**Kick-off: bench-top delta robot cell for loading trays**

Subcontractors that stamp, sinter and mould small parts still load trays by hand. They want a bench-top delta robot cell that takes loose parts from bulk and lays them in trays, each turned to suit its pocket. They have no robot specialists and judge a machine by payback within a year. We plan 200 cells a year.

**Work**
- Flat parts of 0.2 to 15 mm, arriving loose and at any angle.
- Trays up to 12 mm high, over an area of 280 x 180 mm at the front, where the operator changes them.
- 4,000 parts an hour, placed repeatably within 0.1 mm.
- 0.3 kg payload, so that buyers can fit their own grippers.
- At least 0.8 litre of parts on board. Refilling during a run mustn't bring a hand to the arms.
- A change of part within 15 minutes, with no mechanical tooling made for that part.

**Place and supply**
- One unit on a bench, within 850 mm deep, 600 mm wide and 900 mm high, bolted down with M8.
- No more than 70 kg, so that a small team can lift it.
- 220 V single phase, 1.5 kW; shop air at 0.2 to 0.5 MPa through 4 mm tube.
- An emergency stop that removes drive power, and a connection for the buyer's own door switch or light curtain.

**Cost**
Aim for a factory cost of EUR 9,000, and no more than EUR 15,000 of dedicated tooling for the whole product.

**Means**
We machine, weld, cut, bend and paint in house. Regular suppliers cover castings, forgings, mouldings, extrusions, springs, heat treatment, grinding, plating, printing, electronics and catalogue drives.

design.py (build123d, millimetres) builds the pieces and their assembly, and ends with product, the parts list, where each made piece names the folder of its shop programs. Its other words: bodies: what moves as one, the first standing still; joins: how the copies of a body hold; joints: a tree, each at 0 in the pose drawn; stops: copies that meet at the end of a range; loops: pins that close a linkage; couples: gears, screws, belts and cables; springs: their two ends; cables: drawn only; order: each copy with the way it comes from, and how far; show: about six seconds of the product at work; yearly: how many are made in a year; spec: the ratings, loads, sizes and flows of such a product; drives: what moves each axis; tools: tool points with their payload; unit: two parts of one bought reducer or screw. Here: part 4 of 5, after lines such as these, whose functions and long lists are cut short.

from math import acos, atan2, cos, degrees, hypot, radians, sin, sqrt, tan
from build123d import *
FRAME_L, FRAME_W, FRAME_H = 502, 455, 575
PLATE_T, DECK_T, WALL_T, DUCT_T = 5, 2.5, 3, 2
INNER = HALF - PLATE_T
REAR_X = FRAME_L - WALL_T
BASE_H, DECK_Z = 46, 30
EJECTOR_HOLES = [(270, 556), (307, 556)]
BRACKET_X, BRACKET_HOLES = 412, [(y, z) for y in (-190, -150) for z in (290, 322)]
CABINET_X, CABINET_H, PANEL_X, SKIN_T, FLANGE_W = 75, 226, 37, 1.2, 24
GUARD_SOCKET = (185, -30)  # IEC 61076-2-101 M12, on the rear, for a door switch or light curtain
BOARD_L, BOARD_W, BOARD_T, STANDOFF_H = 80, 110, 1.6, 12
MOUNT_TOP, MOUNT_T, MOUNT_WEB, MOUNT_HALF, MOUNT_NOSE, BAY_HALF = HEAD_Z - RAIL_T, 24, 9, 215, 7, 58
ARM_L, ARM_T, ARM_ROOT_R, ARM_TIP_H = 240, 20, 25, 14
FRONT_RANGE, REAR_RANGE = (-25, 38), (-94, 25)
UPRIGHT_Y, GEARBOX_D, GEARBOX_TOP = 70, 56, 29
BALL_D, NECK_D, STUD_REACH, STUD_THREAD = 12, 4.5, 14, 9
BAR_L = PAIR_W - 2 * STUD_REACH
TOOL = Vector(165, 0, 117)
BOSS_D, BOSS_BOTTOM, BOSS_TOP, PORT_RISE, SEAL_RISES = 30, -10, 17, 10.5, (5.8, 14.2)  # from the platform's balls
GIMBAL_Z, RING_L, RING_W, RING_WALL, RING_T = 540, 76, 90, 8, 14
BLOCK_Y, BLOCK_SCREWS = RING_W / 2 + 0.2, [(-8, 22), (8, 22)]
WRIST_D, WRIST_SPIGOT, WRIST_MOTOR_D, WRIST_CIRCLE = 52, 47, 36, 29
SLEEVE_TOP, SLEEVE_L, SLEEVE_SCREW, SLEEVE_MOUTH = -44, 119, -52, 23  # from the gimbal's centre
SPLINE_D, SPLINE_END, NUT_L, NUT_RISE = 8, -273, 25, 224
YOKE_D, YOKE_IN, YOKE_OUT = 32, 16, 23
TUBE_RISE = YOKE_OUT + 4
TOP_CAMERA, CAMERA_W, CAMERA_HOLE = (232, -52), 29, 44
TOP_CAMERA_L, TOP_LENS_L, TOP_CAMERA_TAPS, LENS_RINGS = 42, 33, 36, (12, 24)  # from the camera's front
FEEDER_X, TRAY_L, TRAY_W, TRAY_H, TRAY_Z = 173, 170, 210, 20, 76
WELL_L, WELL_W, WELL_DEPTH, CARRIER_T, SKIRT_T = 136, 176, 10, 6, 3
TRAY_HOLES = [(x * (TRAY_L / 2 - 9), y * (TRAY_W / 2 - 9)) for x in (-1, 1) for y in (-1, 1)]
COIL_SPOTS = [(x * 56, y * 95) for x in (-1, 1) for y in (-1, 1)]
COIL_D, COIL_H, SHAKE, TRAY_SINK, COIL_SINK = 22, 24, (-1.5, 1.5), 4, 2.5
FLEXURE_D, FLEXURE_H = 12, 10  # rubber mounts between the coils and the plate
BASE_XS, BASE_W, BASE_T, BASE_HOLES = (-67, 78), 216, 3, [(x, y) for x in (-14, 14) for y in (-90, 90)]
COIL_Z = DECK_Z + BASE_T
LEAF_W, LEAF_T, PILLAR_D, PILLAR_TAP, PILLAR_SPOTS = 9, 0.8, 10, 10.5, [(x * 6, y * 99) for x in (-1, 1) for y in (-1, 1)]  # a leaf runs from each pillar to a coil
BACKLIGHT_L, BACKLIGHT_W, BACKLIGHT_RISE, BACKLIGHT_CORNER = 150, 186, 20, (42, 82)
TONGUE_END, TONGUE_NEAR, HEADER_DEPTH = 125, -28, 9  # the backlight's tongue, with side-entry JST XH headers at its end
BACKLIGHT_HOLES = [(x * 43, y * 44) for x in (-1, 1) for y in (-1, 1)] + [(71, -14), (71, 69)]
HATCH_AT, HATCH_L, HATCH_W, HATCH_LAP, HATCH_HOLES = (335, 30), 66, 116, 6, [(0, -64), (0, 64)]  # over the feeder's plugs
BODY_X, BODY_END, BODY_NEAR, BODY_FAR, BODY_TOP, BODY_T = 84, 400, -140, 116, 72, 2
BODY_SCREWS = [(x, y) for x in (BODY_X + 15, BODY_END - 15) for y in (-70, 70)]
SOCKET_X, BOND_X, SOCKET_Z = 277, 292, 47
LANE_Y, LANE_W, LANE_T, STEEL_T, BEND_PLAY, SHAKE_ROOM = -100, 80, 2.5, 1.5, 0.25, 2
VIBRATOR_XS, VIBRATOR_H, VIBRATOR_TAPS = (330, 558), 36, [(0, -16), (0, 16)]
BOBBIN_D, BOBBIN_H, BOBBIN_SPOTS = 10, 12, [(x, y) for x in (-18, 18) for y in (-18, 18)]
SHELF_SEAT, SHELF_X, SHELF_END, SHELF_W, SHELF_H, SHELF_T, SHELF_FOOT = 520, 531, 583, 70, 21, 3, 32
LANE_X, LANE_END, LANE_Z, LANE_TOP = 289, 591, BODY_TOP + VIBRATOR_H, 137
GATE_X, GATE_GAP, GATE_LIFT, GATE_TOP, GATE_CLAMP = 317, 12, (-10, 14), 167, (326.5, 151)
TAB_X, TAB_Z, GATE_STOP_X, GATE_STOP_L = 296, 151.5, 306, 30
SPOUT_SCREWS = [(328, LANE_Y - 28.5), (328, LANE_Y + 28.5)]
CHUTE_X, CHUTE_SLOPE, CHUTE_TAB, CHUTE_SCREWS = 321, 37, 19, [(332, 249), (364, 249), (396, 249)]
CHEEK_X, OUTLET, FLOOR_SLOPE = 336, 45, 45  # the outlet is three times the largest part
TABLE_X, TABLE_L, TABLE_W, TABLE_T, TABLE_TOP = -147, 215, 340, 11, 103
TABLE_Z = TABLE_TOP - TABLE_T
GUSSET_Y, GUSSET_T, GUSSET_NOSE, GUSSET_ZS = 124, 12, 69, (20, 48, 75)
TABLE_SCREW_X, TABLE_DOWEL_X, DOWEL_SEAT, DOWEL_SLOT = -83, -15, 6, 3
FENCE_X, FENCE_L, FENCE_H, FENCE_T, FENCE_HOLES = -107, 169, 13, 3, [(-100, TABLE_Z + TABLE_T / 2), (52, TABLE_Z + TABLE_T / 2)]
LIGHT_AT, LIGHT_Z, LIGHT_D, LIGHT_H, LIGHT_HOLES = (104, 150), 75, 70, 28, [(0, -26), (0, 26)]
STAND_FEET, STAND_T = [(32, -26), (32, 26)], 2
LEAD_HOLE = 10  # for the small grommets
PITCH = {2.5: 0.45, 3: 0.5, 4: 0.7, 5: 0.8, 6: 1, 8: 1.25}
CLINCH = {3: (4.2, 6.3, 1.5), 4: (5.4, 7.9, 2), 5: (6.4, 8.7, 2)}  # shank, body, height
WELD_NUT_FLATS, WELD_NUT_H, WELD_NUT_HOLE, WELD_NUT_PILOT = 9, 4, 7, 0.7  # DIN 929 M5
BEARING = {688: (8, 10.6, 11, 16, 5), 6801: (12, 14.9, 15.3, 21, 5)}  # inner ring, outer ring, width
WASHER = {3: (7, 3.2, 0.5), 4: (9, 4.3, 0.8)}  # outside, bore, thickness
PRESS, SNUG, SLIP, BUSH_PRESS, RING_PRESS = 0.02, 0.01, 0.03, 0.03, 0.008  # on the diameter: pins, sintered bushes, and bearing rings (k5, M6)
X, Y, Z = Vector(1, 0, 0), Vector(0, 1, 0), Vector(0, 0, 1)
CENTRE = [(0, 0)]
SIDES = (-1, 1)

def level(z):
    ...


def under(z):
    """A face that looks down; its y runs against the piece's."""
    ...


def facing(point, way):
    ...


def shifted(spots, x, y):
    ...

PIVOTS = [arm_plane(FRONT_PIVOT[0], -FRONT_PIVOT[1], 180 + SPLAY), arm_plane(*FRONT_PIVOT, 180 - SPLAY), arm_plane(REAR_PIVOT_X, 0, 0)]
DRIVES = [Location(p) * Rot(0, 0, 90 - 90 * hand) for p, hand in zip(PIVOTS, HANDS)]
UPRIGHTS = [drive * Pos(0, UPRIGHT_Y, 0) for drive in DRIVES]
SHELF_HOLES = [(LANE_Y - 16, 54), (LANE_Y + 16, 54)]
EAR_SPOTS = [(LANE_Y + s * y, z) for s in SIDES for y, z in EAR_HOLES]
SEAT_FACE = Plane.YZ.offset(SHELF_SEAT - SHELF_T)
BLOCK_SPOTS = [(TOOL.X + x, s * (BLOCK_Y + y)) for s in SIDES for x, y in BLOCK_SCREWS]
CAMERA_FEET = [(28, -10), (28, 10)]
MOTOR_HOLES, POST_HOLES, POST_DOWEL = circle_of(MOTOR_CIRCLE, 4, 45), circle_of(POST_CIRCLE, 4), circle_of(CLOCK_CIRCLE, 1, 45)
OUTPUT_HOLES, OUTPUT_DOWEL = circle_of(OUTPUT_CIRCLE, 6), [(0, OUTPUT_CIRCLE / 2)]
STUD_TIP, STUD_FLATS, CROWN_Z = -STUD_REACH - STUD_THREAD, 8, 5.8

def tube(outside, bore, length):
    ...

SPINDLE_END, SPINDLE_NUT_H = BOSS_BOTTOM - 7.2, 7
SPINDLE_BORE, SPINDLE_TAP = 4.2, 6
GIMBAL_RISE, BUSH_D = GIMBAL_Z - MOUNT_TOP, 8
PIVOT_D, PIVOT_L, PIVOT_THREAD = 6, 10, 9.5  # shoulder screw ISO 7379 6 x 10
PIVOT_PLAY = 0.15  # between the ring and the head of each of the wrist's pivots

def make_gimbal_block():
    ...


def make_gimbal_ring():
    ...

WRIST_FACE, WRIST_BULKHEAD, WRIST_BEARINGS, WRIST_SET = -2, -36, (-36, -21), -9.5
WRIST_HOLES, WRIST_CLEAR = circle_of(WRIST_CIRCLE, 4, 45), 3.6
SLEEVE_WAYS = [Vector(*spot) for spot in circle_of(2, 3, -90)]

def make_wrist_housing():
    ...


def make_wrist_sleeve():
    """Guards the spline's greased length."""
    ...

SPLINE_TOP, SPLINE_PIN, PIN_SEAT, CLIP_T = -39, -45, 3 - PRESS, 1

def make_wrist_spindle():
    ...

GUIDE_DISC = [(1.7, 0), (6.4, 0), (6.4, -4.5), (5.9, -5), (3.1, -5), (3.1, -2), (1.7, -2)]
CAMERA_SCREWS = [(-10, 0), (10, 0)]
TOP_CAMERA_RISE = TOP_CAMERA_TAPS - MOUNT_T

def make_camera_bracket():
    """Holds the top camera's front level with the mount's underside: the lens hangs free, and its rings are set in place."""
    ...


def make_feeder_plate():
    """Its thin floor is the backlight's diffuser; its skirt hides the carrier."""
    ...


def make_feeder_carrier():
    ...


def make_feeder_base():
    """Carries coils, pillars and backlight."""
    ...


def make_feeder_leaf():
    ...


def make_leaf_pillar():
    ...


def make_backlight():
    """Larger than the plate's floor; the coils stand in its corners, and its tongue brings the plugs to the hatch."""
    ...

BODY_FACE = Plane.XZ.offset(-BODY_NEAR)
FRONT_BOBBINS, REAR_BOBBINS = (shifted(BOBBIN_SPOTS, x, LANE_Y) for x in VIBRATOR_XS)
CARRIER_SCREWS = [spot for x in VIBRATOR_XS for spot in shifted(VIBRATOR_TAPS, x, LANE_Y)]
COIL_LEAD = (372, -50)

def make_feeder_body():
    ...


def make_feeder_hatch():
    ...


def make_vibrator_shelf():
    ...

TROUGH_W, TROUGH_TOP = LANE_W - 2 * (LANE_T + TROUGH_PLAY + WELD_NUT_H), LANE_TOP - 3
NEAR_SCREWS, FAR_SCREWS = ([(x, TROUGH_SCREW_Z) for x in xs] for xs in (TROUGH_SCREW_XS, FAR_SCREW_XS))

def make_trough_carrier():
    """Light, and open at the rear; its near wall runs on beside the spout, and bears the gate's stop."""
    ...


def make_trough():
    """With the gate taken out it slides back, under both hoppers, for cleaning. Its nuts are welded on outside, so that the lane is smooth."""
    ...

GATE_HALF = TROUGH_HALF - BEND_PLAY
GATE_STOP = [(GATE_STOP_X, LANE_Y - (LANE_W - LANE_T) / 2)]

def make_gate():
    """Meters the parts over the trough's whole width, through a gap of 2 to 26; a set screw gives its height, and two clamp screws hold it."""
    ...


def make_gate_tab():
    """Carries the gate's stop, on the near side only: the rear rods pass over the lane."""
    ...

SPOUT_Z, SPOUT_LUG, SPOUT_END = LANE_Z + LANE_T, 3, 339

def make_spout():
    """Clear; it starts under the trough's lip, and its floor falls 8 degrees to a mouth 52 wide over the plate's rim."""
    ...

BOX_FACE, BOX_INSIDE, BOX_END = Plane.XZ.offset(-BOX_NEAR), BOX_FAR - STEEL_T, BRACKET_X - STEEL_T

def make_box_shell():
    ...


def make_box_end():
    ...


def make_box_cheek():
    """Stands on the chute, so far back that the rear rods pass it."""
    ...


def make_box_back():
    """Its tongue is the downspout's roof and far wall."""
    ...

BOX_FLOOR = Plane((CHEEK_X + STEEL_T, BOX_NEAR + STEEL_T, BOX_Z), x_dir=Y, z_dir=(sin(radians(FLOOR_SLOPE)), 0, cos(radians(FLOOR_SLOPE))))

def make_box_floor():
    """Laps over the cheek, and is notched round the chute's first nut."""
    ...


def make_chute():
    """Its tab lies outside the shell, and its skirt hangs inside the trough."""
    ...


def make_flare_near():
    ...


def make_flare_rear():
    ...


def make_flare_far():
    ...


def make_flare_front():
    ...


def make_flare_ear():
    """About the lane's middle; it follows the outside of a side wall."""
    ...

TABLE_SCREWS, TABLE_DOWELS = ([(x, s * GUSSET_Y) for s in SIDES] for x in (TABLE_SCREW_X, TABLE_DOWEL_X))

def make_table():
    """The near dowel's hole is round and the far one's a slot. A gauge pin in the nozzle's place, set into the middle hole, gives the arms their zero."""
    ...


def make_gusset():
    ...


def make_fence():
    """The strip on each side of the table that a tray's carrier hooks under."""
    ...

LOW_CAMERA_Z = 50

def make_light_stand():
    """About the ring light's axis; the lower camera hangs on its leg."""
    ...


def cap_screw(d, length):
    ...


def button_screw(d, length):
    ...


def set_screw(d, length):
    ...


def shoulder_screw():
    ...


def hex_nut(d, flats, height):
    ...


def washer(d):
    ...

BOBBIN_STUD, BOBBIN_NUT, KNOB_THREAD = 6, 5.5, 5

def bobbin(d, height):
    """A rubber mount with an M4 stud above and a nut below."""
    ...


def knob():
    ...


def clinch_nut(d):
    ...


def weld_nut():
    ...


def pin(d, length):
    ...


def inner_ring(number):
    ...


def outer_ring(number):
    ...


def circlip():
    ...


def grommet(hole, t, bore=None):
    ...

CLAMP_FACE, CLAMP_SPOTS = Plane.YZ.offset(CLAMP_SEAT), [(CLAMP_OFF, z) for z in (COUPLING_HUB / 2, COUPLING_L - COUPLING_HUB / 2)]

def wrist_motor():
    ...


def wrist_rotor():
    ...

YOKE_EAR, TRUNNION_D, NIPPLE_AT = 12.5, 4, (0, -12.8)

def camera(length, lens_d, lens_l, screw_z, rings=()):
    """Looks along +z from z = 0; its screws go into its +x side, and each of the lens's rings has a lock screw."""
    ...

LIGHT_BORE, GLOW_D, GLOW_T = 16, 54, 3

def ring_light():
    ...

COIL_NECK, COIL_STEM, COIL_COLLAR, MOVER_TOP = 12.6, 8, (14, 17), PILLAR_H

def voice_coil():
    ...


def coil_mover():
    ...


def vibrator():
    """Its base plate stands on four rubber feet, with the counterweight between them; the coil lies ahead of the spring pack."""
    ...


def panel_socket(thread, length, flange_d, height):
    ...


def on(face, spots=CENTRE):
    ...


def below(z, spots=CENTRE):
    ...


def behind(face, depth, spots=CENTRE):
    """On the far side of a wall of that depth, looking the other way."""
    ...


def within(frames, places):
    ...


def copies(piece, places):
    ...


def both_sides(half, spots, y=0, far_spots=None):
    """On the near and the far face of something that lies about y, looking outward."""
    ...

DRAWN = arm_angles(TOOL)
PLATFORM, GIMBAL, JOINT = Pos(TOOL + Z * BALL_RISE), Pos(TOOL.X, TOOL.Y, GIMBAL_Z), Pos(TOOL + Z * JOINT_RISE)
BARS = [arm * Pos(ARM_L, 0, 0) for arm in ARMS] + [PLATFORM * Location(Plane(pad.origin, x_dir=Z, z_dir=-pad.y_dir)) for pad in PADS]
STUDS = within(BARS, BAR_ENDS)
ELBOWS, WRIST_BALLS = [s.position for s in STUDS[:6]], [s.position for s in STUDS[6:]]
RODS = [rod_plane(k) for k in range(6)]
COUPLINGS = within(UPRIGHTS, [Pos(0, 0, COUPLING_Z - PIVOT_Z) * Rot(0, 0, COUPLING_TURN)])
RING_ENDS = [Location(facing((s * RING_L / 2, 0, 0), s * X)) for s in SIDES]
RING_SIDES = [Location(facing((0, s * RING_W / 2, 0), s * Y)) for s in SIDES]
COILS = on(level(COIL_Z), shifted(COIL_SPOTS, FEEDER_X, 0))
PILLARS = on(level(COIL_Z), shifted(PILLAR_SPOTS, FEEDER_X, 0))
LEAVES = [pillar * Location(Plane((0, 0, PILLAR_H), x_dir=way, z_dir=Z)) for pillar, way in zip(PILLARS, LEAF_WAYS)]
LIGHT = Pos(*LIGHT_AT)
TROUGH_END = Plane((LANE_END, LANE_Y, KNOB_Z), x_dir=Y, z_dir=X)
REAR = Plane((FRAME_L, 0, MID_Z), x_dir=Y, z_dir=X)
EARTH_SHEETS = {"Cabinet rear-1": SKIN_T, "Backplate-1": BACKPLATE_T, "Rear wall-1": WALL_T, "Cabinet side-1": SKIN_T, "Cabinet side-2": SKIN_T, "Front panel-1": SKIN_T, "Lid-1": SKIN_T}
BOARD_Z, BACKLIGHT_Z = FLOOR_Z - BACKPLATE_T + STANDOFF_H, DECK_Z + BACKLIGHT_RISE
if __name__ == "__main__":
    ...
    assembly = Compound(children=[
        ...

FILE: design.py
        GIMBAL * make_wrist_spindle(),  # Wrist spindle-1
        GIMBAL * Location(facing((0, -7, SPLINE_PIN), Y)) * pin(3, 14),  # Spline pin-1
        GIMBAL * Location(facing((0, -6, WRIST_SET), -Y)) * set_screw(3, 4),  # Wrist set screw-1
        GIMBAL * Pos(0, 0, WRIST_BEARINGS[1] + BEARING[6801][4]) * circlip(),  # Circlip-1
        *copies(outer_ring(6801), [GIMBAL * Pos(0, 0, z) for z in WRIST_BEARINGS]),  # Wrist bearing
        *copies(inner_ring(6801), [GIMBAL * Pos(0, 0, z) for z in WRIST_BEARINGS]),  # Wrist bearing ring
        GIMBAL * make_wrist_housing(),  # Wrist housing-1
        GIMBAL * Pos(0, 0, WRIST_FACE) * wrist_motor(),  # Wrist motor-1
        GIMBAL * Pos(0, 0, WRIST_FACE) * wrist_rotor(),  # Wrist rotor-1
        *copies(cap_screw(3, 40), within([GIMBAL], below(WRIST_BULKHEAD, WRIST_HOLES))),  # Wrist motor screw
        GIMBAL * make_wrist_sleeve(),  # Wrist sleeve-1
        *copies(button_screw(3, 6), [GIMBAL * Location(facing(way * WRIST_D / 2 + Z * SLEEVE_SCREW, way)) for way in SLEEVE_WAYS]),  # Sleeve screw
        GIMBAL * make_gimbal_ring(),  # Gimbal ring-1
        *copies(make_gimbal_block(), [Pos(TOOL.X, s * BLOCK_Y, MOUNT_TOP) * Rot(0, 0, 90 - 90 * s) for s in SIDES]),  # Gimbal block
        *copies(cap_screw(4, 16), on(level(MOUNT_TOP + 7), BLOCK_SPOTS)),  # Block screw
        *copies(tube(BUSH_D + BUSH_PRESS, PIVOT_D, RING_WALL), within([GIMBAL], within(RING_ENDS, on(level(-RING_WALL))) + within(RING_SIDES, on(level(1))))),  # Gimbal bush
        *copies(shoulder_screw(), within([GIMBAL], within(RING_ENDS, on(level(PIVOT_PLAY))) + within(RING_SIDES, on(level(PIVOT_L))))),  # Pivot screw
        Pos(*TOP_CAMERA, MOUNT_TOP) * make_camera_bracket(),  # Camera bracket-1
        *copies(button_screw(4, 8), on(level(MOUNT_TOP + STAND_T), shifted(CAMERA_FEET, *TOP_CAMERA))),  # Bracket screw
        Pos(*TOP_CAMERA, MOUNT_TOP - MOUNT_T) * Rot(180, 0, 0) * camera(TOP_CAMERA_L, CAMERA_W, TOP_LENS_L, -TOP_CAMERA_TAPS, LENS_RINGS),  # Top camera-1
        *copies(button_screw(3, 6), within([Pos(*TOP_CAMERA, MOUNT_TOP + TOP_CAMERA_RISE), LIGHT * Pos(0, 0, LOW_CAMERA_Z)], on(Plane.YZ.offset(CAMERA_W / 2 + STAND_T), CAMERA_SCREWS))),  # Camera screw

        LIGHT * make_light_stand(),  # Light stand-1
        *copies(button_screw(4, 8), on(level(DECK_Z + STAND_T), shifted(STAND_FEET, *LIGHT_AT))),  # Stand screw
        LIGHT * Pos(0, 0, LOW_CAMERA_Z + 14) * camera(29, 14, 16, -14),  # Lower camera-1
        LIGHT * Pos(0, 0, LIGHT_Z) * ring_light(),  # Ring light-1
        LIGHT * Pos(0, 0, LIGHT_Z + LIGHT_H - GLOW_T) * tube(GLOW_D, LIGHT_BORE, GLOW_T),  # Ring light face-1
        *copies(button_screw(3, 6), below(LIGHT_Z - STAND_T, shifted(LIGHT_HOLES, *LIGHT_AT))),  # Light screw
        *copies(make_gusset(), [Location(Plane.XZ.offset(-s * GUSSET_Y)) for s in SIDES]),  # Gusset
        *copies(cap_screw(5, 12), on(Plane.YZ.offset(PLATE_T), [(s * GUSSET_Y, z) for s in SIDES for z in GUSSET_ZS])),  # Gusset screw
        Pos() * make_table(),  # Table-1
        *copies(pin(5, 2 * DOWEL_SEAT), on(level(TABLE_Z - DOWEL_SEAT), TABLE_DOWELS)),  # Table dowel
        *copies(washer(4), below(GUSSET_NOSE, TABLE_SCREWS)),  # Table washer
        *copies(button_screw(4, 30), below(GUSSET_NOSE - WASHER[4][2], TABLE_SCREWS)),  # Table screw
        *copies(make_fence(), [Location(Plane.XZ.offset(y)) for y in (TABLE_W / 2, -TABLE_W / 2 - FENCE_T)]),  # Fence
        *copies(button_screw(3, 8), both_sides(TABLE_W / 2 + FENCE_T, FENCE_HOLES)),  # Fence screw

        Pos(FEEDER_X, 0, DECK_Z) * make_feeder_base(),  # Feeder base-1
        *copies(button_screw(4, 8), on(level(COIL_Z), shifted(BASE_HOLES, FEEDER_X, 0))),  # Base screw
        *copies(voice_coil(), COILS),  # Voice coil
        *copies(coil_mover(), COILS),  # Coil mover
        *copies(button_screw(5, 8), within(COILS, below(-BASE_T))),  # Coil screw
        *copies(make_leaf_pillar(), PILLARS),  # Leaf pillar
        *copies(button_screw(4, 10), within(PILLARS, below(-BASE_T))),  # Pillar screw
        *copies(make_feeder_leaf(), LEAVES),  # Feeder leaf
        *copies(washer(4), within(LEAVES, on(level(LEAF_T)))),  # Leaf washer
        *copies(button_screw(4, 10), within(LEAVES, on(level(LEAF_T + WASHER[4][2])))),  # Leaf screw
        *copies(bobbin(FLEXURE_D, FLEXURE_H), within(COILS, below(TRAY_Z - COIL_Z))),  # Flexure
        Pos(FEEDER_X, 0, TRAY_Z) * make_feeder_carrier(),  # Feeder carrier-1
        *copies(button_screw(4, 8), on(level(TRAY_Z + CARRIER_T - COIL_SINK), shifted(COIL_SPOTS, FEEDER_X, 0))),  # Mover screw
        Pos(FEEDER_X, 0, TRAY_Z) * make_feeder_plate(),  # Feeder plate-1
        *copies(cap_screw(3, 16), on(level(TRAY_Z + TRAY_H - TRAY_SINK), shifted(TRAY_HOLES, FEEDER_X, 0))),  # Plate screw
        *copies(tube(CLINCH[3][0], 3, BACKLIGHT_RISE), on(level(DECK_Z), shifted(BACKLIGHT_HOLES, FEEDER_X, 0))),  # Backlight standoff
        Pos(FEEDER_X, 0, BACKLIGHT_Z) * make_backlight(),  # Backlight-1
        *copies(button_screw(3, 6), on(level(BACKLIGHT_Z + BOARD_T), shifted(BACKLIGHT_HOLES, FEEDER_X, 0))),  # Backlight screw
        Pos() * make_feeder_body(),  # Feeder body-1
        Pos(*COIL_LEAD, BODY_TOP - BODY_T) * grommet(LEAD_HOLE, BODY_T),  # Body grommet-1
        Pos(*HATCH_AT, BODY_TOP) * make_feeder_hatch(),  # Feeder hatch-1
        *copies(clinch_nut(3), below(BODY_TOP - BODY_T, shifted(HATCH_HOLES, *HATCH_AT))),  # Hatch nut
        *copies(button_screw(3, 6), on(level(BODY_TOP + BODY_T), shifted(HATCH_HOLES, *HATCH_AT))),  # Hatch screw
        *copies(cap_screw(4, 8), on(level(DECK_Z + BODY_T), BODY_SCREWS)),  # Body screw
        Location(BODY_FACE) * Pos(SOCKET_X, SOCKET_Z) * panel_socket(12, 12, 14.5, 4),  # Feeder socket-1
        *copies(hex_nut(12, 15, 3), behind(BODY_FACE, BODY_T, [(SOCKET_X, SOCKET_Z)]) + behind(REAR, SKIN_T, [GUARD_SOCKET])),  # Socket nut
        *copies(clinch_nut(3), behind(BODY_FACE, BODY_T, [(BOND_X, SOCKET_Z)])),  # Bond nut
        Location(BODY_FACE) * Pos(BOND_X, SOCKET_Z) * button_screw(3, 6),  # Bond screw-1
        Pos(VIBRATOR_XS[0], LANE_Y, BODY_TOP) * vibrator(),  # Front vibrator-1
        Pos(VIBRATOR_XS[1], LANE_Y, BODY_TOP) * vibrator(),  # Rear vibrator-1
        *copies(bobbin(BOBBIN_D, BOBBIN_H), on(level(BODY_TOP), FRONT_BOBBINS + REAR_BOBBINS)),  # Vibrator foot
        *copies(button_screw(4, 6), below(BODY_TOP - BODY_T, FRONT_BOBBINS)),  # Front foot screw
        *copies(button_screw(4, 8), below(BODY_TOP - SHELF_T, REAR_BOBBINS)),  # Rear foot screw
        Pos() * make_vibrator_shelf(),  # Vibrator shelf-1
        *copies(clinch_nut(4), behind(SEAT_FACE, 0, SHELF_HOLES)),  # Shelf nut
        *copies(button_screw(4, 10), on(SEAT_FACE.offset(2 * SHELF_T), SHELF_HOLES)),  # Shelf screw
        Pos() * make_trough_carrier(),  # Trough carrier-1
        *copies(washer(4), on(level(SPOUT_Z), CARRIER_SCREWS)),  # Carrier washer
        *copies(cap_screw(4, 10), on(level(SPOUT_Z + WASHER[4][2]), CARRIER_SCREWS)),  # Carrier screw
        Pos() * make_spout(),  # Spout-1
        *copies(clinch_nut(3), below(LANE_Z, SPOUT_SCREWS)),  # Spout nut
        *copies(button_screw(3, 8), on(level(SPOUT_Z + SPOUT_LUG), SPOUT_SCREWS)),  # Spout screw
        Pos() * make_trough(),  # Trough-1
        *copies(weld_nut(), both_sides(TROUGH_W / 2, NEAR_SCREWS, LANE_Y, FAR_SCREWS)),  # Trough nut
        *copies(button_screw(5, 8), both_sides(LANE_W / 2, NEAR_SCREWS, LANE_Y, FAR_SCREWS)),  # Trough screw
        *copies(clinch_nut(4), behind(TROUGH_END, STEEL_T)),  # Knob nut
        Location(TROUGH_END) * knob(),  # Knob-1
        Pos() * make_gate(),  # Gate-1
        Pos(0, 0, TAB_Z) * make_gate_tab(),  # Gate tab-1
        *copies(clinch_nut(3), within(both_sides(GATE_HALF, [GATE_CLAMP], LANE_Y), behind(Plane.XY, STEEL_T))),  # Gate clamp nut
        *copies(button_screw(3, 6), both_sides(TROUGH_W / 2, [GATE_CLAMP], LANE_Y)),  # Gate clamp screw
        *copies(clinch_nut(4), below(TAB_Z, GATE_STOP)),  # Gate stop nut
        *copies(set_screw(4, GATE_STOP_L), on(level(LANE_TOP + GATE_STOP_L), GATE_STOP)),  # Gate stop screw
        Pos() * make_flare_near(),  # Flare near-1
        Pos() * make_flare_far(),  # Flare far-1
        Pos() * make_flare_rear(),  # Flare rear-1
        Pos() * make_flare_front(),  # Flare front-1
        *copies(make_flare_ear(), [Location(Plane((FRAME_L + WALL_T * (s < 0), LANE_Y, 0), x_dir=s * Y, z_dir=s * X)) for s in SIDES]),  # Flare ear
        *copies(clinch_nut(5), behind(Plane.YZ.offset(REAR_X), 0, EAR_SPOTS)),  # Flare nut
        *copies(button_screw(5, 10), on(Plane.YZ.offset(FRAME_L + WALL_T), EAR_SPOTS)),  # Flare screw
        Pos() * make_box_shell(),  # Box shell-1
        Location(Plane.YZ.offset(BOX_END)) * make_box_end(),  # Box end-1
        Location(Plane.YZ.offset(CHEEK_X)) * make_box_cheek(),  # Box cheek-1
        Pos() * make_box_back(),  # Box back-1
        Location(BOX_FLOOR) * make_box_floor(),  # Box floor-1
        Pos() * make_chute(),  # Chute-1
        *copies(clinch_nut(4), behind(BOX_FACE, STEEL_T, CHUTE_SCREWS)),  # Chute nut
        *copies(button_screw(4, 6), on(BOX_FACE.offset(STEEL_T), CHUTE_SCREWS)),  # Chute screw
        *copies(clinch_nut(5), behind(Plane.YZ.offset(BRACKET_X), STEEL_T, BRACKET_HOLES)),  # Box nut
        *copies(button_screw(5, 10), on(Plane.YZ.offset(BRACKET_X + PLATE_T), BRACKET_HOLES)),  # Box screw
    ])


# ---------------------------------------------------------------- the product
STEEL, SHEET, STAINLESS, ALLOY, PLATE = "mild steel S235", "steel DC01", "stainless steel 304", "aluminium 6061-T6", "aluminium 5052-H32"
WHITE, BLACK, ANODISED, BRIGHT, DARK = "#f2f2f2 paint", "#161616 paint", "#161616 anodised aluminium", "aluminium", "blackened steel"
AIR, EARTH = "black plastic", "#80b020 plastic"


def thread(d, start, end, male=False, pitch=None):
    return {"male": male, "d": d, "pitch": pitch or PITCH[d], "from": list(start), "to": list(end)}


def tapped(face, d, depth, spots=CENTRE):
    return [thread(d, face.from_local_coords(spot), face.offset(-depth).from_local_coords(spot)) for spot in spots]


def made(count, material, finish, **more):
    return {"count": count, "material": material, "finish": finish, **more}


def stock(count, name, finish=None, **more):
    return {"count": count, "bought": name, **({"finish": finish} if finish else {}), **more}


def unit(count, name, finish, grams, threads=(), **more):
    return stock(count, name, finish, grams=grams, **({"threads": list(threads)} if threads else {}), **more)


SERVO = "AC servo motor 220 V 400 W, 1.27 N m, 60 mm flange, 24 V brake, battery-less multi-turn absolute encoder"
GEARBOX = "right-angle planetary gearbox 20:1, 56 mm, flange output, sealed, 25 N m, backlash under 1 arcmin"
STEPPER = "closed-loop stepper motor 24 V 1.5 A, 36 mm round, 0.2 N m, with single-turn absolute encoder"
SPLINE, CARDAN = "ball spline 8 mm with cylindrical nut, ends machined", "universal joint 32 mm, 8 mm bores, 50 degrees, with grease nipple"
VOICE_COIL, RING_LIGHT = "voice coil actuator 24 V 0.5 A, 22 mm, stroke 3 mm between rubber buffers, 8 N at half duty, with thermal cut-out", "LED ring light 24 V 4 W, red, 70 mm"
STOP, PUSH = "emergency stop button 22 mm, 2 NC, twist to release", "push button 22 mm, 24 V, 1 NO 1 NC"
REGULATOR = "in-line air filter and regulator, 0.5 MPa, 4 mm ports"
BUTTON_THREAD = [thread(22, (0, 0, 0), (0, 0, -12), True, 1)]
SOCKET_THREAD = [thread(12, (0, 0, 0), (0, 0, -12), True, 1)]


def rubber_mount(count, d, height):
    threads = [thread(4, (0, 0, height), (0, 0, height + BOBBIN_STUD), True), *tapped(under(0), 4, BOBBIN_NUT)]
    return unit(count, f"rubber mount {d} x {height} with M4 stud and nut", "black rubber", 3, threads)


PARTS = {
    "Near side": made(1, STEEL, WHITE), "Far side": made(1, STEEL, WHITE), "Deck": made(1, STEEL, WHITE), "Front wall": made(1, STEEL, WHITE),
    "Rear wall": made(1, STEEL, WHITE), "Head beam": made(1, STEEL, WHITE), "Hopper bracket": made(1, STEEL, WHITE), "Head rail": made(2, STEEL, WHITE),
    "Duct": made(2, STEEL, WHITE), "Cabinet lug": made(4, STEEL, WHITE), "Foot": made(4, STEEL, WHITE), "Shelf bracket": made(1, STEEL, WHITE), "Deck rib": made(3, STEEL, WHITE),
    "Access cover": made(1, SHEET, WHITE), "Port plate": made(1, SHEET, WHITE),
    "Cabinet side": made(2, SHEET, WHITE), "Cabinet rear": made(1, SHEET, WHITE), "Lid": made(1, SHEET, WHITE), "Front panel": made(1, SHEET, WHITE),
    "Backplate": made(1, PLATE, BRIGHT), "Wrist cowl": made(1, PLATE, BRIGHT), "Vent hood": made(2, SHEET, "#96969a paint"), "Control board": made(1, "FR4", "green plastic"),
    "Mount": made(1, ALLOY, ANODISED), "Post": made(3, ALLOY, ANODISED), "Spacer": made(3, ALLOY, BRIGHT), "Arm": made(3, ALLOY, ANODISED),
    "Cross piece": made(6, "aluminium 7075-T6", BRIGHT, threads=tapped(level(BAR_L / 2), 5, STUD_THREAD + 1.5) + tapped(under(-BAR_L / 2), 5, STUD_THREAD + 1.5)),
    "Ball stud": made(12, "stainless steel 420", "stainless steel", threads=[thread(5, (0, 0, -STUD_REACH - 1.6), (0, 0, STUD_TIP), True)]),
    "Cup": made(12, ALLOY, ANODISED), "Liner": made(12, "acetal (POM)", "black plastic"), "Tie spring": made(12, STAINLESS, "stainless steel"),
    "Platform": made(1, "aluminium 7075-T6", ANODISED),
    "Spindle": made(1, "stainless steel 303", "stainless steel", threads=[thread(8, (0, 0, SPINDLE_END), (0, 0, BOSS_BOTTOM - 1.25), True, 1), *tapped(under(SPINDLE_END), 5, SPINDLE_TAP)]),
    "Spindle nut": made(1, "stainless steel 303", "stainless steel", threads=[thread(8, (0, 0, 0), (0, 0, SPINDLE_NUT_H), pitch=1)]),
    "Outer spacer": made(1, "stainless steel 303", "stainless steel"), "Inner spacer": made(1, "stainless steel 303", "stainless steel"),
    "Nozzle holder": made(1, "aluminium 7075-T6", ANODISED, threads=[thread(5, (0, 0, 1.5), (0, 0, 4.8), True)]),
    "Ferrule": made(1, ALLOY, BRIGHT), "Nut housing": made(1, ALLOY, ANODISED), "Guide disc": made(1, "acetal (POM)", "white plastic"),
    "Wrist spindle": made(1, "stainless steel 303", "stainless steel"), "Wrist housing": made(1, ALLOY, ANODISED), "Wrist sleeve": made(1, ALLOY, ANODISED),
    "Gimbal ring": made(1, ALLOY, ANODISED), "Gimbal block": made(2, ALLOY, ANODISED), "Camera bracket": made(1, PLATE, ANODISED), "Light stand": made(1, PLATE, ANODISED),

    "Gusset": made(2, ALLOY, ANODISED), "Table": made(1, ALLOY, "#8e8c8a anodised aluminium"), "Fence": made(2, PLATE, BRIGHT),
    "Feeder base": made(1, PLATE, BRIGHT), "Feeder carrier": made(1, ALLOY, BRIGHT), "Feeder plate": made(1, "acetal (POM)", "white plastic"),
    "Backlight": made(1, "FR4", "white plastic"), "Feeder body": made(1, PLATE, WHITE), "Spout": made(1, "resin", "clear"),
    "Feeder leaf": made(4, "stainless spring steel 301", "stainless steel", flexible=True), "Leaf pillar": made(4, ALLOY, BRIGHT), "Feeder hatch": made(1, PLATE, WHITE),
    "Trough carrier": made(1, PLATE, BRIGHT), "Flare ear": made(2, STAINLESS, "stainless steel"),
    **{name: made(1, STAINLESS, "stainless steel") for name in ("Vibrator shelf", "Trough", "Gate", "Gate tab", "Flare near", "Flare far", "Flare rear", "Flare front",
                                                                 "Box shell", "Box end", "Box cheek", "Box back", "Box floor", "Chute")},

    "Servo": unit(3, SERVO, BLACK, 1430), "Servo rotor": unit(3, SERVO, "steel", 120),
    "Gearbox": unit(3, GEARBOX, BLACK, 736, tapped(Plane((0, UPRIGHT_Y, GEARBOX_TOP)), 5, 11, POST_HOLES)),
    "Gearbox ring": unit(3, GEARBOX, "steel", 14), "Coupling": unit(3, "double disc coupling 29 x 33, clamping hubs, bores 14, 4 N m", BRIGHT, 43, tapped(Plane.YZ.offset(-0.5), 3, 8, CLAMP_SPOTS)),
    "Gearbox input": unit(3, GEARBOX, "steel", 110), "Gearbox output": unit(3, GEARBOX, DARK, 250, tapped(Plane.XZ.offset(-ARM_T / 2), 5, 12, OUTPUT_HOLES)),
    "Wrist motor": unit(1, STEPPER, BLACK, 200, tapped(under(0), 3, 7.5, WRIST_HOLES)), "Wrist rotor": unit(1, STEPPER, "steel", 6),
    "Spline shaft": unit(1, SPLINE, "steel", 85, tapped(under(SPLINE_END), 3, 8)), "Spline nut": unit(1, SPLINE, "steel", 18),
    "Yoke": unit(2, CARDAN, BLACK, 17, tapped(level(YOKE_OUT), 3, 5, [NIPPLE_AT])), "Joint cross": unit(1, CARDAN, DARK, 10),
    "Grease nipple": unit(1, "grease nipple M3 with dust cap", "#f08414 plastic", 1, [thread(3, (0, 0, 0), (0, 0, -3.5), True)]),
    "Rod tube": unit(6, "carbon fibre tube 15 x 13 x 290", "#141414 plastic", 21), "Shaft tube": unit(1, "carbon fibre tube 15 x 13 x 197", "#141414 plastic", 14),
    "Tie pin": unit(12, "grooved spring anchor pin 4 x 30, stainless", "stainless steel", 3), "Gimbal bush": unit(4, "sintered bronze bush 6 x 8 x 8", "bronze", 1),
    "Pivot screw": unit(4, "shoulder screw ISO 7379 6 x 10, M5", DARK, 6, [thread(5, (0, 0, -PIVOT_L), (0, 0, -PIVOT_L - PIVOT_THREAD), True)]),
    "Diamond pin": unit(1, "relieved locating pin 6 x 20", "steel", 4),
    "Hose clip": unit(2, "adhesive clip for 4 mm tube", "black plastic", 0.3), "Hose tie": unit(2, "cable tie 2.5 mm with an eye for 4 mm tube", "black plastic", 0.2),
    "Circlip": unit(1, "circlip DIN 471 12 x 1", DARK, 0.5, flexible=True),
    "Nozzle": unit(1, "sprung vacuum nozzle M3, 1.5 mm bore", DARK, 2, [thread(3, (0, 0, 0), (0, 0, 3), True)]),
    "Vacuum barb": unit(1, "barb fitting M3 for 4 mm tube", "stainless steel", 0.6, [thread(3, (0, 0, 0), (0, 0, -3.5), True)]),
    "Air inlet": unit(1, "bulkhead barb fitting M5 for 4 mm tube", "stainless steel", 2, [thread(5, (0, 0, 0), (0, 0, -7), True)]),
    "Regulator": unit(1, REGULATOR, BLACK, 90), "Regulator ring": unit(2, REGULATOR, BRIGHT, 5),
    "Ejector": unit(1, "vacuum ejector with solenoid valve 24 V 1 W and vacuum switch", "grey plastic", 45, tapped(Plane.XZ.offset(INNER), 3, 7, EJECTOR_HOLES)),
    "Top camera": unit(1, "USB camera 12 MP, 5 V 3 W, with C-mount lens", BLACK, 130, tapped(Plane.YZ.offset(CAMERA_W / 2), 3, 5.5, shifted(CAMERA_SCREWS, 0, -TOP_CAMERA_TAPS))),
    "Lower camera": unit(1, "USB camera 1.3 MP, 5 V 2 W, with M12 lens", BLACK, 50, tapped(Plane.YZ.offset(CAMERA_W / 2), 3, 5.5, shifted(CAMERA_SCREWS, 0, -14))),
    "Ring light": unit(1, RING_LIGHT, BLACK, 130, tapped(under(0), 3, 6, LIGHT_HOLES)), "Ring light face": unit(1, RING_LIGHT, "#f01808 plastic", 8),
    "Voice coil": unit(4, VOICE_COIL, "steel", 55, tapped(under(0), 5, 8)), "Coil mover": unit(4, VOICE_COIL, BRIGHT, 10, tapped(level(MOVER_TOP), 4, 8)),
    "Flexure": rubber_mount(4, FLEXURE_D, FLEXURE_H), "Vibrator foot": rubber_mount(8, BOBBIN_D, BOBBIN_H),
    "Knob": unit(1, "knob 12 mm with M4 stud", "black plastic", 2, [thread(4, (0, 0, 0), (0, 0, -KNOB_THREAD), True)]),
    **{name: unit(1, "linear vibrator 24 V 12 W, 100 Hz, " + kind, finish, 620, tapped(under(BOBBIN_H), 4, 8, BOBBIN_SPOTS) + tapped(level(VIBRATOR_H), 4, 8, VIBRATOR_TAPS))
       for name, kind, finish in (("Front vibrator", "black", "#2a2826 paint"), ("Rear vibrator", "stainless", "stainless steel"))},
    "Signal socket": unit(1, "panel socket M8, 4 poles", DARK, 5, [thread(8, (0, 0, 0), (0, 0, -12), True, 1)]),
    "Feeder socket": unit(1, "panel socket M12, 4 poles", "stainless steel", 12, SOCKET_THREAD), "Guard socket": unit(1, "panel socket M12, 8 poles", "stainless steel", 12, SOCKET_THREAD),
    "Socket nut": unit(2, "lock nut M12x1 for a panel socket", "stainless steel", 2, [thread(12, (0, 0, 0), (0, 0, 3), pitch=1)]),
    "Earth stud": stock(7, "STUD M4x10"), "Earth nut": stock(7, "ISO4032 M4"),
    "Earth washer": unit(7, "serrated lock washer DIN 6798 A4.3", "zinc steel", 0.2), "Earth lug": unit(7, "crimp ring terminal M4 for 1.5 mm2", "zinc steel", 0.6),
    "Deck grommet": unit(3, "cable grommet for an 18 mm hole", "black rubber", 1.2, material="rubber EPDM"),
    "Body grommet": unit(1, "cable grommet for a 10 mm hole", "black rubber", 0.5, material="rubber EPDM"),
    "Cowl grommet": unit(1, "split cable grommet for a 22 mm hole and a 4 mm lead", "black rubber", 3, material="rubber EPDM"),
    "Trough nut": unit(7, "hexagon weld nut DIN 929 M5, A2", "stainless steel", 1.7, tapped(level(WELD_NUT_H), 5, WELD_NUT_H + WELD_NUT_PILOT), material=STAINLESS),
    "Mains inlet": unit(1, "mains inlet IEC 60320 C14 with 2-pole switch and fuse T 8 A, 250 V 10 A", "black plastic", 35),
    "Stop switch": unit(1, STOP, "#e4e4e4 plastic", 35, BUTTON_THREAD), "Mushroom": unit(1, STOP, "#d81010 plastic", 8), "Button": unit(3, PUSH, "#e4e4e4 plastic", 25, BUTTON_THREAD),
    "Yellow cap": unit(1, PUSH, "#f0dc14 plastic", 2), "Red cap": unit(1, PUSH, "#d01c24 plastic", 2), "Green cap": unit(1, PUSH, "#14dc28 plastic", 2),
    "Button nut": unit(4, "lock nut M22x1 for a push button", "black plastic", 2, [thread(22, (0, 0, 0), (0, 0, 4), pitch=1)]),
    "Touch screen": unit(1, "open-frame touch screen 12 inch, 24 V 12 W", "#101014 plastic", 1000), "Fan": unit(2, "fan 60 x 15, 24 V 2 W", "black plastic", 35),
    "Fan filter": unit(2, "mesh filter and finger guard for a 60 mm fan", "black plastic", 3),
    "Servo driver": unit(3, "servo driver 220 V 400 W, 8.4 A peak, with brake output and safe torque off", "#303034 plastic", 750),
    "Computer": unit(1, "fanless vision and motion computer 24 V 35 W", "#404448 paint", 950), "Power supply": unit(1, "power supply 220 V to 24 V 10 A, 240 W", BRIGHT, 620),
    "Wrist driver": unit(1, "closed-loop stepper driver 24 V 3 A", "#303034 plastic", 180), "Mains filter": unit(1, "mains filter 250 V 10 A", "zinc steel", 120),
    "Rail": unit(1, "top-hat rail 35 x 7.5 x 216", "zinc steel", 72), "Breaker": unit(1, "circuit breaker 2 poles, C10", "light grey plastic", 200),
    "Contactor": unit(1, "contactor 2 poles 16 A, coil 24 V, with mirror contact", "light grey plastic", 190), "Safety relay": unit(1, "safety relay 24 V, 2 channels, 4 contacts 6 A, monitored reset", "yellow plastic", 160),
    "Terminal block": unit(1, "terminal block 6 ways and 4 earth ways, 250 V 24 A", "grey plastic", 50),
    "Fuse block": unit(1, "fuse terminals 5 ways, with 5 x 20 fuses 4 A, 3.15 A and three of 1 A", "black plastic", 70),
    "Earth block": unit(1, "earth terminals 10 ways on one bar, a clamp to each wire", EARTH, 60),

    "Tool bearing": stock(2, "BEARING 688"), "Tool bearing ring": stock(2, "BEARING 688"), "Wrist bearing": stock(2, "BEARING 6801"), "Wrist bearing ring": stock(2, "BEARING 6801"),
    "Lower seal": stock(1, "ORING 8x1.5", material="rubber NBR"), "Upper seal": stock(1, "ORING 10x1.5", material="rubber NBR"),  # both 50 Shore A, for little drag
    "Holder seal": stock(1, "ORING 10x1.5", "#c81414 plastic", material="silicone"),
    "Yoke ring": stock(1, "ORING 15x2.5", "#e01c10 plastic", material="silicone"),
    "Mount dowel": stock(1, "ISO2338 6x20"), "Table dowel": stock(2, "ISO2338 5x12"), "Yoke pin": stock(2, "ISO2338 3x30"), "Spline pin": stock(1, "ISO2338 3x14"),
    "Post dowel": stock(3, "ISO2338 4x12"), "Gearbox dowel": stock(3, "ISO2338 4x20"), "Arm dowel": stock(3, "ISO2338 4x12"), "Cross dowel": stock(12, "ISO2338 3x10"),
    "Keeper washer": stock(2, "ISO7089 M3"), "Table washer": stock(2, "ISO7089 M4"), "Carrier washer": stock(4, "ISO7089 M4"), "Leaf washer": stock(4, "ISO7089 M4"),
    "Screen stud": stock(4, "STUD M3x10"), "Screen nut": stock(4, "ISO4032 M3"), "Board standoff": stock(4, "STANDOFF M3x12"), "Backlight standoff": stock(6, "STANDOFF M3x20"),
    **{name + " nut": stock(count, "CLINCH M%d" % d) for name, count, d in (
        ("Lid", 10, 4), ("Rear", 6, 3), ("Panel", 6, 4), ("Deck", 12, 4), ("Unit", 18, 4), ("Inlet", 2, 3), ("Bond", 1, 3), ("Shelf", 2, 4), ("Hatch", 2, 3), ("Gate clamp", 2, 3), ("Gate stop", 1, 4),
        ("Chute", 3, 4), ("Box", 4, 5), ("Flare", 4, 5), ("Spout", 2, 3), ("Knob", 1, 4), ("Hood", 8, 3))},
    **{name + " screw": stock(count, "ISO4762 " + size, DARK) for name, count, size in (
        ("Fan", 8, "M3x25"), ("Lid", 10, "M4x6"), ("Lug", 4, "M5x10"), ("Mount", 6, "M6x20"), ("Post", 12, "M5x70"), ("Motor", 12, "M5x16"),
        ("Coupling", 6, "M3x10"), ("Elbow", 3, "M5x16"), ("Platform", 3, "M5x12"), ("Disc", 1, "M3x8"), ("Wrist motor", 4, "M3x40"), ("Block", 4, "M4x16"), ("Gusset", 6, "M5x12"), ("Carrier", 4, "M4x10"), ("Body", 4, "M4x8"))},
    "Table screw": stock(2, "ISO7380 M4x30", DARK), "Plate screw": stock(4, "ISO4762 M3x16", "stainless steel"),
    **{name + " screw": stock(count, "ISO7380 " + size, "stainless steel") for name, count, size in (
        ("Cover", 4, "M3x6"), ("Port", 3, "M2.5x6"), ("Inlet", 2, "M3x6"), ("Ejector", 2, "M3x10"), ("Regulator", 2, "M4x8"), ("Rear", 6, "M3x6"),
        ("Panel", 6, "M4x6"), ("Unit", 14, "M4x8"), ("Cowl", 2, "M4x8"), ("Rail", 2, "M4x6"), ("Board", 4, "M3x6"), ("Keeper", 2, "M3x6"), ("Sleeve", 3, "M3x6"), ("Bracket", 2, "M4x8"),
        ("Camera", 4, "M3x6"), ("Stand", 2, "M4x8"), ("Light", 2, "M3x6"), ("Fence", 4, "M3x8"), ("Coil", 4, "M5x8"), ("Backlight", 6, "M3x6"), ("Base", 4, "M4x8"),
        ("Bond", 1, "M3x6"), ("Front foot", 4, "M4x6"), ("Rear foot", 4, "M4x8"), ("Shelf", 2, "M4x10"), ("Mover", 4, "M4x8"), ("Spout", 2, "M3x8"), ("Gate clamp", 2, "M3x6"),
        ("Chute", 3, "M4x6"), ("Box", 4, "M5x10"), ("Flare", 4, "M5x10"), ("Pillar", 4, "M4x10"), ("Leaf", 4, "M4x10"), ("Hatch", 2, "M3x6"))},
    "Trough screw": stock(7, "ISO7380 M5x8", DARK), "Arm screw": stock(18, "ISO7380 M5x30", DARK),
    "Wrist set screw": stock(1, "ISO4026 M3x4"), "Gate stop screw": stock(1, "ISO4026 M4x30", DARK),
}


def every(*pieces):
    return [f"{piece}-{k + 1}" for piece in pieces for k in range(PARTS[piece]["count"])]


def share(k, of, *pieces):
    """The k-th of so many equal shares of each piece's copies."""
    return [name for piece in pieces for n in [PARTS[piece]["count"] // of] for name in every(piece)[k * n:(k + 1) * n]]


def to(copy, how, *pieces):
    return [[name, copy, how] for name in every(*pieces)]


def pairs(first, second, how):
    return [[a, b, how] for a, b in zip(every(first), every(second))]


ARM_NAMES = ("near arm", "far arm", "rear arm")
ROD_NAMES = [f"rod {k + 1}" for k in range(6)]
BODIES = {
    "frame": ["Deck-1"],
    **{name: share(k, 3, "Arm", "Gearbox output", "Arm dowel", "Arm screw", "Elbow screw") + share(k, 6, "Cross piece", "Cross dowel", "Ball stud") for k, name in enumerate(ARM_NAMES)},
    **{name + " rotor": share(k, 3, "Servo rotor", "Coupling", "Coupling screw", "Gearbox input") for k, name in enumerate(ARM_NAMES)},
    **{name: share(k, 6, "Rod tube", "Cup", "Liner", "Tie pin") + (share(k // 2, 3, "Tie spring") if k % 2 == 0 else []) for k, name in enumerate(ROD_NAMES)},
    "platform": every("Platform", "Platform screw", "Tool bearing", "Outer spacer", "Keeper washer", "Keeper screw", "Vacuum barb") + share(1, 2, "Cross piece", "Cross dowel", "Ball stud"),
    "nozzle": every("Spindle", "Tool bearing ring", "Inner spacer", "Lower seal", "Upper seal", "Spindle nut", "Holder seal", "Nozzle holder", "Nozzle") + ["Yoke-2", "Yoke pin-2"],
    "gimbal": ["Gimbal ring-1"] + share(0, 2, "Gimbal bush") + share(1, 2, "Pivot screw"),
    "wrist": every("Wrist housing", "Wrist sleeve", "Sleeve screw", "Wrist motor", "Wrist motor screw", "Wrist bearing") + share(0, 2, "Pivot screw"),
    "spline": every("Spline shaft", "Wrist spindle", "Spline pin", "Wrist set screw", "Circlip", "Wrist bearing ring", "Wrist rotor", "Guide disc", "Disc screw"),
    "tube": every("Spline nut", "Nut housing", "Shaft tube", "Ferrule", "Yoke ring", "Grease nipple") + ["Yoke-1", "Yoke pin-1"],
    "cross": ["Joint cross-1"],
    "feeder": every("Feeder plate", "Feeder carrier", "Plate screw", "Mover screw", "Flexure", "Coil mover"),
}
BODIES["rear arm"] += every("Hose clip")
BODIES["rod 5"] += every("Hose tie")

SIDE_PLATES = ("Near side-1", "Far side-1")
# The frame is MIG welded, the hoppers TIG, and the trough's nuts by their projections. Clinch nuts and studs go into the bare sheet; those in stainless sheet are the hardened kind.
# Ball studs, pivot and set screws, and all screws on arms, platform, feeder and vibrators are set with medium thread-locker;
# on the spindle's nut, the holder, the nozzle and the barbs it also seals the thread. The screws of plate, trough and gate, which come out
# at a change of part, have a nylon patch in its place.
JOINS = [
    *[join for side in SIDE_PLATES for join in to(side, "weld", "Deck", "Deck rib", "Front wall", "Rear wall", "Head beam")],
    *[[name, side, "weld"] for k, side in enumerate(SIDE_PLATES) for name in share(k, 2, "Head rail", "Duct", "Cabinet lug", "Foot")],
    *to("Deck-1", "weld", "Deck rib", "Front wall", "Rear wall"), *to("Rear wall-1", "weld", "Duct", "Shelf bracket"), *to("Near side-1", "weld", "Hopper bracket"),
    *to("Box end-1", "weld", "Box shell", "Box back", "Chute"), *to("Box cheek-1", "weld", "Box back", "Box floor", "Chute"),
    *to("Box shell-1", "weld", "Box back", "Box floor"), *to("Box back-1", "weld", "Box floor"), *to("Gate-1", "weld", "Gate tab"),
    ["Flare ear-1", "Flare near-1", "weld"], ["Flare ear-2", "Flare far-1", "weld"],
    *to("Flare front-1", "weld", "Flare near", "Flare far"), *to("Flare rear-1", "weld", "Flare near", "Flare far"),
    *[[name, f"Cabinet side-{k + 1}", "press"] for k in (0, 1) for name in share(k, 2, "Lid nut", "Rear nut")],
    *[[name, f"Vent hood-{k + 1}", "press"] for k in (0, 1) for name in share(k, 2, "Hood nut")],
    *to("Front panel-1", "press", "Panel nut", "Screen stud"), *to("Backplate-1", "press", "Board standoff", "Unit nut"), *to("Deck-1", "press", "Deck nut"),
    *to("Feeder base-1", "press", "Backlight standoff"), *to("Cabinet rear-1", "press", "Inlet nut"), *to("Trough carrier-1", "press", "Spout nut"),
    *[[stud, sheet, "press"] for stud, sheet in zip(every("Earth stud"), EARTH_SHEETS)], *to("Rear wall-1", "press", "Flare nut"),
    *to("Arm-3", "glue", "Hose clip"), *to("Rod tube-5", "tie", "Hose tie"),
    *to("Feeder body-1", "press", "Bond nut", "Hatch nut"), *to("Shelf bracket-1", "press", "Shelf nut"), *to("Trough-1", "weld", "Trough nut"), *to("Trough-1", "press", "Knob nut"),
    *to("Gate-1", "press", "Gate clamp nut"), *to("Gate tab-1", "press", "Gate stop nut"), *to("Box shell-1", "press", "Chute nut"), *to("Box end-1", "press", "Box nut"),
    *pairs("Post dowel", "Post", "press"), *pairs("Gearbox dowel", "Post", "press"), *pairs("Arm dowel", "Gearbox output", "press"),
    *[[dowel, seat, "press"] for k, seat in enumerate(every("Arm") + ["Platform-1"] * 3) for dowel in share(k, 6, "Cross dowel")],
    *pairs("Coupling", "Servo rotor", "clamp"), *pairs("Coupling", "Gearbox input", "clamp"),
    *to("Rail-1", "snap", "Breaker", "Contactor", "Safety relay", "Terminal block", "Fuse block", "Earth block"), *to("Mount-1", "press", "Mount dowel"), *to("Mount-1", "glue", "Diamond pin"),
    *pairs("Table dowel", "Gusset", "press"), *to("Deck-1", "snap", "Deck grommet"), *to("Feeder body-1", "snap", "Body grommet"), *to("Wrist cowl-1", "snap", "Cowl grommet"),
    *pairs("Liner", "Cup", "press"), *pairs("Tie pin", "Cup", "press"), *[[cup, f"Rod tube-{k + 1}", "glue"] for k in range(6) for cup in share(k, 6, "Cup")],
    *to("Platform-1", "press", "Tool bearing"), *to("Wrist housing-1", "press", "Wrist bearing"),
    *to("Wrist spindle-1", "press", "Wrist bearing ring", "Spline pin"), *to("Wrist spindle-1", "snap", "Circlip"), *pairs("Yoke pin", "Yoke", "press"),
    *to("Nut housing-1", "glue", "Spline nut", "Shaft tube"), *to("Ferrule-1", "glue", "Shaft tube"),
    *[[bush, seat, "press"] for bush, seat in zip(every("Gimbal bush"), ["Gimbal ring-1"] * 2 + every("Gimbal block"))],
]


def joint(name, kind, base, moves, at, axis, span=None, **more):
    return {"name": name, "type": kind, "on": base, "moves": moves, "at": list(at), "axis": list(axis), **({"range": span} if span else {}), **more}


# The ranges are each arm's extremes over table and plate; the controller keeps the nozzle in that room, which no range of one arm can say
ARM_RANGES = [[round(end - angle, 1) for end in span] for span, angle in zip((FRONT_RANGE, FRONT_RANGE, REAR_RANGE), DRAWN)]
SHAFT_OUT = GIMBAL_Z + SPLINE_END - JOINT.position.Z - NUT_RISE
SHAFT_IN = GIMBAL_Z + SPLINE_END + GUIDE_DISC[3][1] - JOINT.position.Z - TUBE_RISE
JOINTS = [
    *[joint(name, "hinge", "frame", name, pivot.origin, -pivot.y_dir, span) for name, pivot, span in zip(ARM_NAMES, PIVOTS, ARM_RANGES)],
    *[joint(name + " rotor", "hinge", "frame", name + " rotor", upright.position, Z) for name, upright in zip(ARM_NAMES, UPRIGHTS)],
    *[joint(f"elbow {k + 1}", "ball", ARM_NAMES[k // 2], name, ELBOWS[k], RODS[k].z_dir) for k, name in enumerate(ROD_NAMES)],
    joint("platform", "ball", "rod 5", "platform", WRIST_BALLS[4], RODS[4].z_dir),
    joint("nozzle", "hinge", "platform", "nozzle", JOINT.position, Z),
    joint("gimbal", "hinge", "frame", "gimbal", GIMBAL.position, Y),
    joint("wrist", "hinge", "gimbal", "wrist", GIMBAL.position, X),
    # The nozzle follows this turn through one universal joint; from the motor's absolute angle the controller corrects its unevenness when the shaft leans.
    joint("turn", "hinge", "wrist", "spline", GIMBAL.position, Z, [-180, 180]),
    joint("shaft", "slide", "spline", "tube", GIMBAL.position, Z, [SHAFT_OUT, SHAFT_IN]),
    joint("cross", "hinge", "tube", "cross", JOINT.position, Y),
    # Each coil has its own bridge: worked in pairs or in turn, they rock the plate on its flexures, and the parts travel. Only the common stroke is a joint
    joint("shake", "slide", "frame", "feeder", (FEEDER_X, 0, TRAY_Z), Z, list(SHAKE)),
]


def put(names, way=Z, travel=30, path=None):
    """One step: a piece's name stands for all its copies."""
    names = [names] if isinstance(names, str) else names
    moves = {"path": path} if path else {"from": [round(v, 4) for v in way], "travel": travel}
    return {"put": [copy for name in names for copy in (every(name) if name in PARTS else [name])], **moves}


def axis_of(place):
    return Plane(place).z_dir


def each_along(names, places, travel=20):
    return [put(name, axis_of(place), travel) for name, place in zip(names, places)]


def sideways(piece, travel=15, way=Y):
    """Half of the copies come from one side, and half from the other."""
    return [put(share(k, 2, piece), way * s, travel) for k, s in enumerate(SIDES)]


def group(name, steps, way=Z, travel=60, path=None):
    return [{"group": name, "steps": steps}, put("@" + name, way, travel, path)]


def earth_steps(k, way):
    """Presses a stud in from behind its sheet, and screws its terminal on."""
    return [put(f"Earth stud-{k + 1}", -way, 15)] + [put(f"Earth {piece}-{k + 1}", way, 15) for piece in ("washer", "lug", "nut")]


def cabinet_side_steps(k):
    out, half = Y * SIDES[k], lambda piece: share(k, 2, piece)
    return group(f"cabinet side {k + 1}", [
        put(half("Cabinet side")), put(half("Lid nut"), -Z, 8), put(half("Rear nut"), -X, 8), *earth_steps(3 + k, X),
        *group(f"hood {k + 1}", [put(half("Vent hood")), put(half("Hood nut"), out, 8)], out),
        put(half("Fan filter"), -out), put(half("Fan"), -out), put(half("Fan screw"), -out)], out)


def drive_steps(k):
    """The coupling is clamped on the motor's shaft first, and on the gearbox's last, through the post's port."""
    one = lambda *pieces: share(k, 3, *pieces)
    (low, high), way = one("Coupling screw"), Plane(COUPLINGS[k]).x_dir
    post = group(f"post {k + 1}", [put(one("Post")), put(one("Post dowel"), Z, 15), put(one("Gearbox dowel"), -Z, 25)], Z, 70)
    gear = [put(one("Gearbox", "Gearbox ring", "Gearbox input", "Gearbox output")), put(one("Arm dowel"), -Plane(DRIVES[k]).y_dir, 15), put(one("Spacer"), Z, 70), *post]
    return [*group(f"gearbox {k + 1}", gear, -Z, 135), put(one("Post screw"), Z, 90),
            *group(f"motor {k + 1}", [put(one("Servo", "Servo rotor")), put(one("Coupling"), -Z), put(high, way, 20)], Z, 70), put(one("Motor screw"), Z, 140), put(low, way, 35)]


def cross_piece_steps(k):
    steps = [put(f"Cross piece-{k + 1}"), *each_along(share(k, 6, "Ball stud"), STUDS[2 * k:])]
    out = Plane(BARS[k]).x_dir
    screw = share(k % 3, 3, "Elbow screw" if k < 3 else "Platform screw")
    return [put(share(k, 6, "Cross dowel"), out, 12), *group(f"cross piece {k + 1}", steps, out, 20), put(screw, out, 20)]


def arm_steps(k):
    free = -Plane(DRIVES[k]).y_dir
    return group(ARM_NAMES[k], [put(f"Arm-{k + 1}"), *cross_piece_steps(k)], path=[list(free * 12), [0, 0, -100]]) + [put(share(k, 3, "Arm screw"), free, 35)]


def rod_steps(k):
    rod, steps = RODS[k], [put(f"Rod tube-{k + 1}")] + [put("Hose tie", RODS[k].z_dir, 260)] * (k == 4)
    for n, way in ((2 * k + 1, -rod.z_dir), (2 * k + 2, rod.z_dir)):
        steps += group(f"rod end {n}", [put(f"Cup-{n}"), put(f"Liner-{n}", rod.x_dir, 15), put(f"Tie pin-{n}", rod.y_dir, 40)], way, 30)
    side = SIDES[k % 2]
    way_in = [[0, 15 * side, 0], [0, 0, 25], [0, 70 * side, 0], [-70, 0, 0], [0, 75 * side, 0]] if k > 3 else [list(-rod.x_dir * 15)]
    return group(ROD_NAMES[k], steps, path=way_in)


def inward(piece, first, way, far):
    """Each half of the copies leaves its seat, and then moves toward the middle."""
    return [put(share(k, 2, piece), path=[list(first), list(way * -s * far)]) for k, s in enumerate(SIDES)]


TROUGH_NUTS, TROUGH_SCREWS, NEAR_COUNT = every("Trough nut"), every("Trough screw"), len(NEAR_SCREWS)
BOARD_TILT = 13  # the backlight's tongue is led in under the body's top, and then the board is laid down
BOARD_IN = {**put("Backlight", path=[list(X.rotate(Axis.Y, BOARD_TILT) * -60), [0, 0, 40]]), "turn": {"at": [FEEDER_X + TONGUE_END, 0, BACKLIGHT_Z], "axis": list(Y), "angle": BOARD_TILT}}
ORDER = [
    put("Deck"), put("Deck nut", -Z, 8), put("Deck rib", -Z), put("Near side", -Y), put("Far side", Y), put("Front wall", -X),
    *sideways("Duct", 40, -Y), *group("rear wall", [put("Rear wall"), earth_steps(2, -X)[0], put("Flare nut", -X, 8)], X), put("Head beam", -X),
    *sideways("Head rail", 40, -Y), put("Cabinet lug"), put("Hopper bracket", Y, 40), *sideways("Foot", 30),
    *group("shelf bracket", [put("Shelf bracket"), put("Shelf nut", -X, 8)], X),
    put(["Access cover", "Port plate"], -Y), put(["Cover screw", "Port screw", "Signal socket", "Air inlet"], -Y),
    *earth_steps(2, -X)[1:], put("Deck grommet", Z, 10), put("Ejector", Y), put("Ejector screw", -Y),
    put("Gusset", -X), put(every("Gusset screw")[::3], X, 15), put([name for k in (0, 1) for name in share(k, 2, "Gusset screw")[1:]], X, 15), put(["Regulator", "Regulator ring"], Z, 60), put("Regulator screw"),
    *group("feeder base", [put("Feeder base"), put("Backlight standoff", -Z, 25), put(["Voice coil", "Coil mover"]), put("Coil screw", -Z, 15),
                           put("Leaf pillar"), put("Pillar screw", -Z, 15)]), put("Base screw"),
    *group("feeder body", [put("Feeder body"), put("Hatch nut", -Z, 8), put("Bond nut", Y, 8), put("Bond screw", -Y), put("Feeder socket", -Y), put("Socket nut-1", Y), put("Body grommet", Z, 10),
                           *group("front vibrator", [put("Front vibrator"), put(share(0, 2, "Vibrator foot"), -Z)]), put("Front foot screw", -Z)], Z, 50),
    put("Body screw", Z, 55), BOARD_IN, put("Backlight screw"), put("Feeder hatch"), put("Hatch screw"),
    put("Feeder leaf"), put("Leaf washer"), put("Leaf screw"), put("Flexure"),
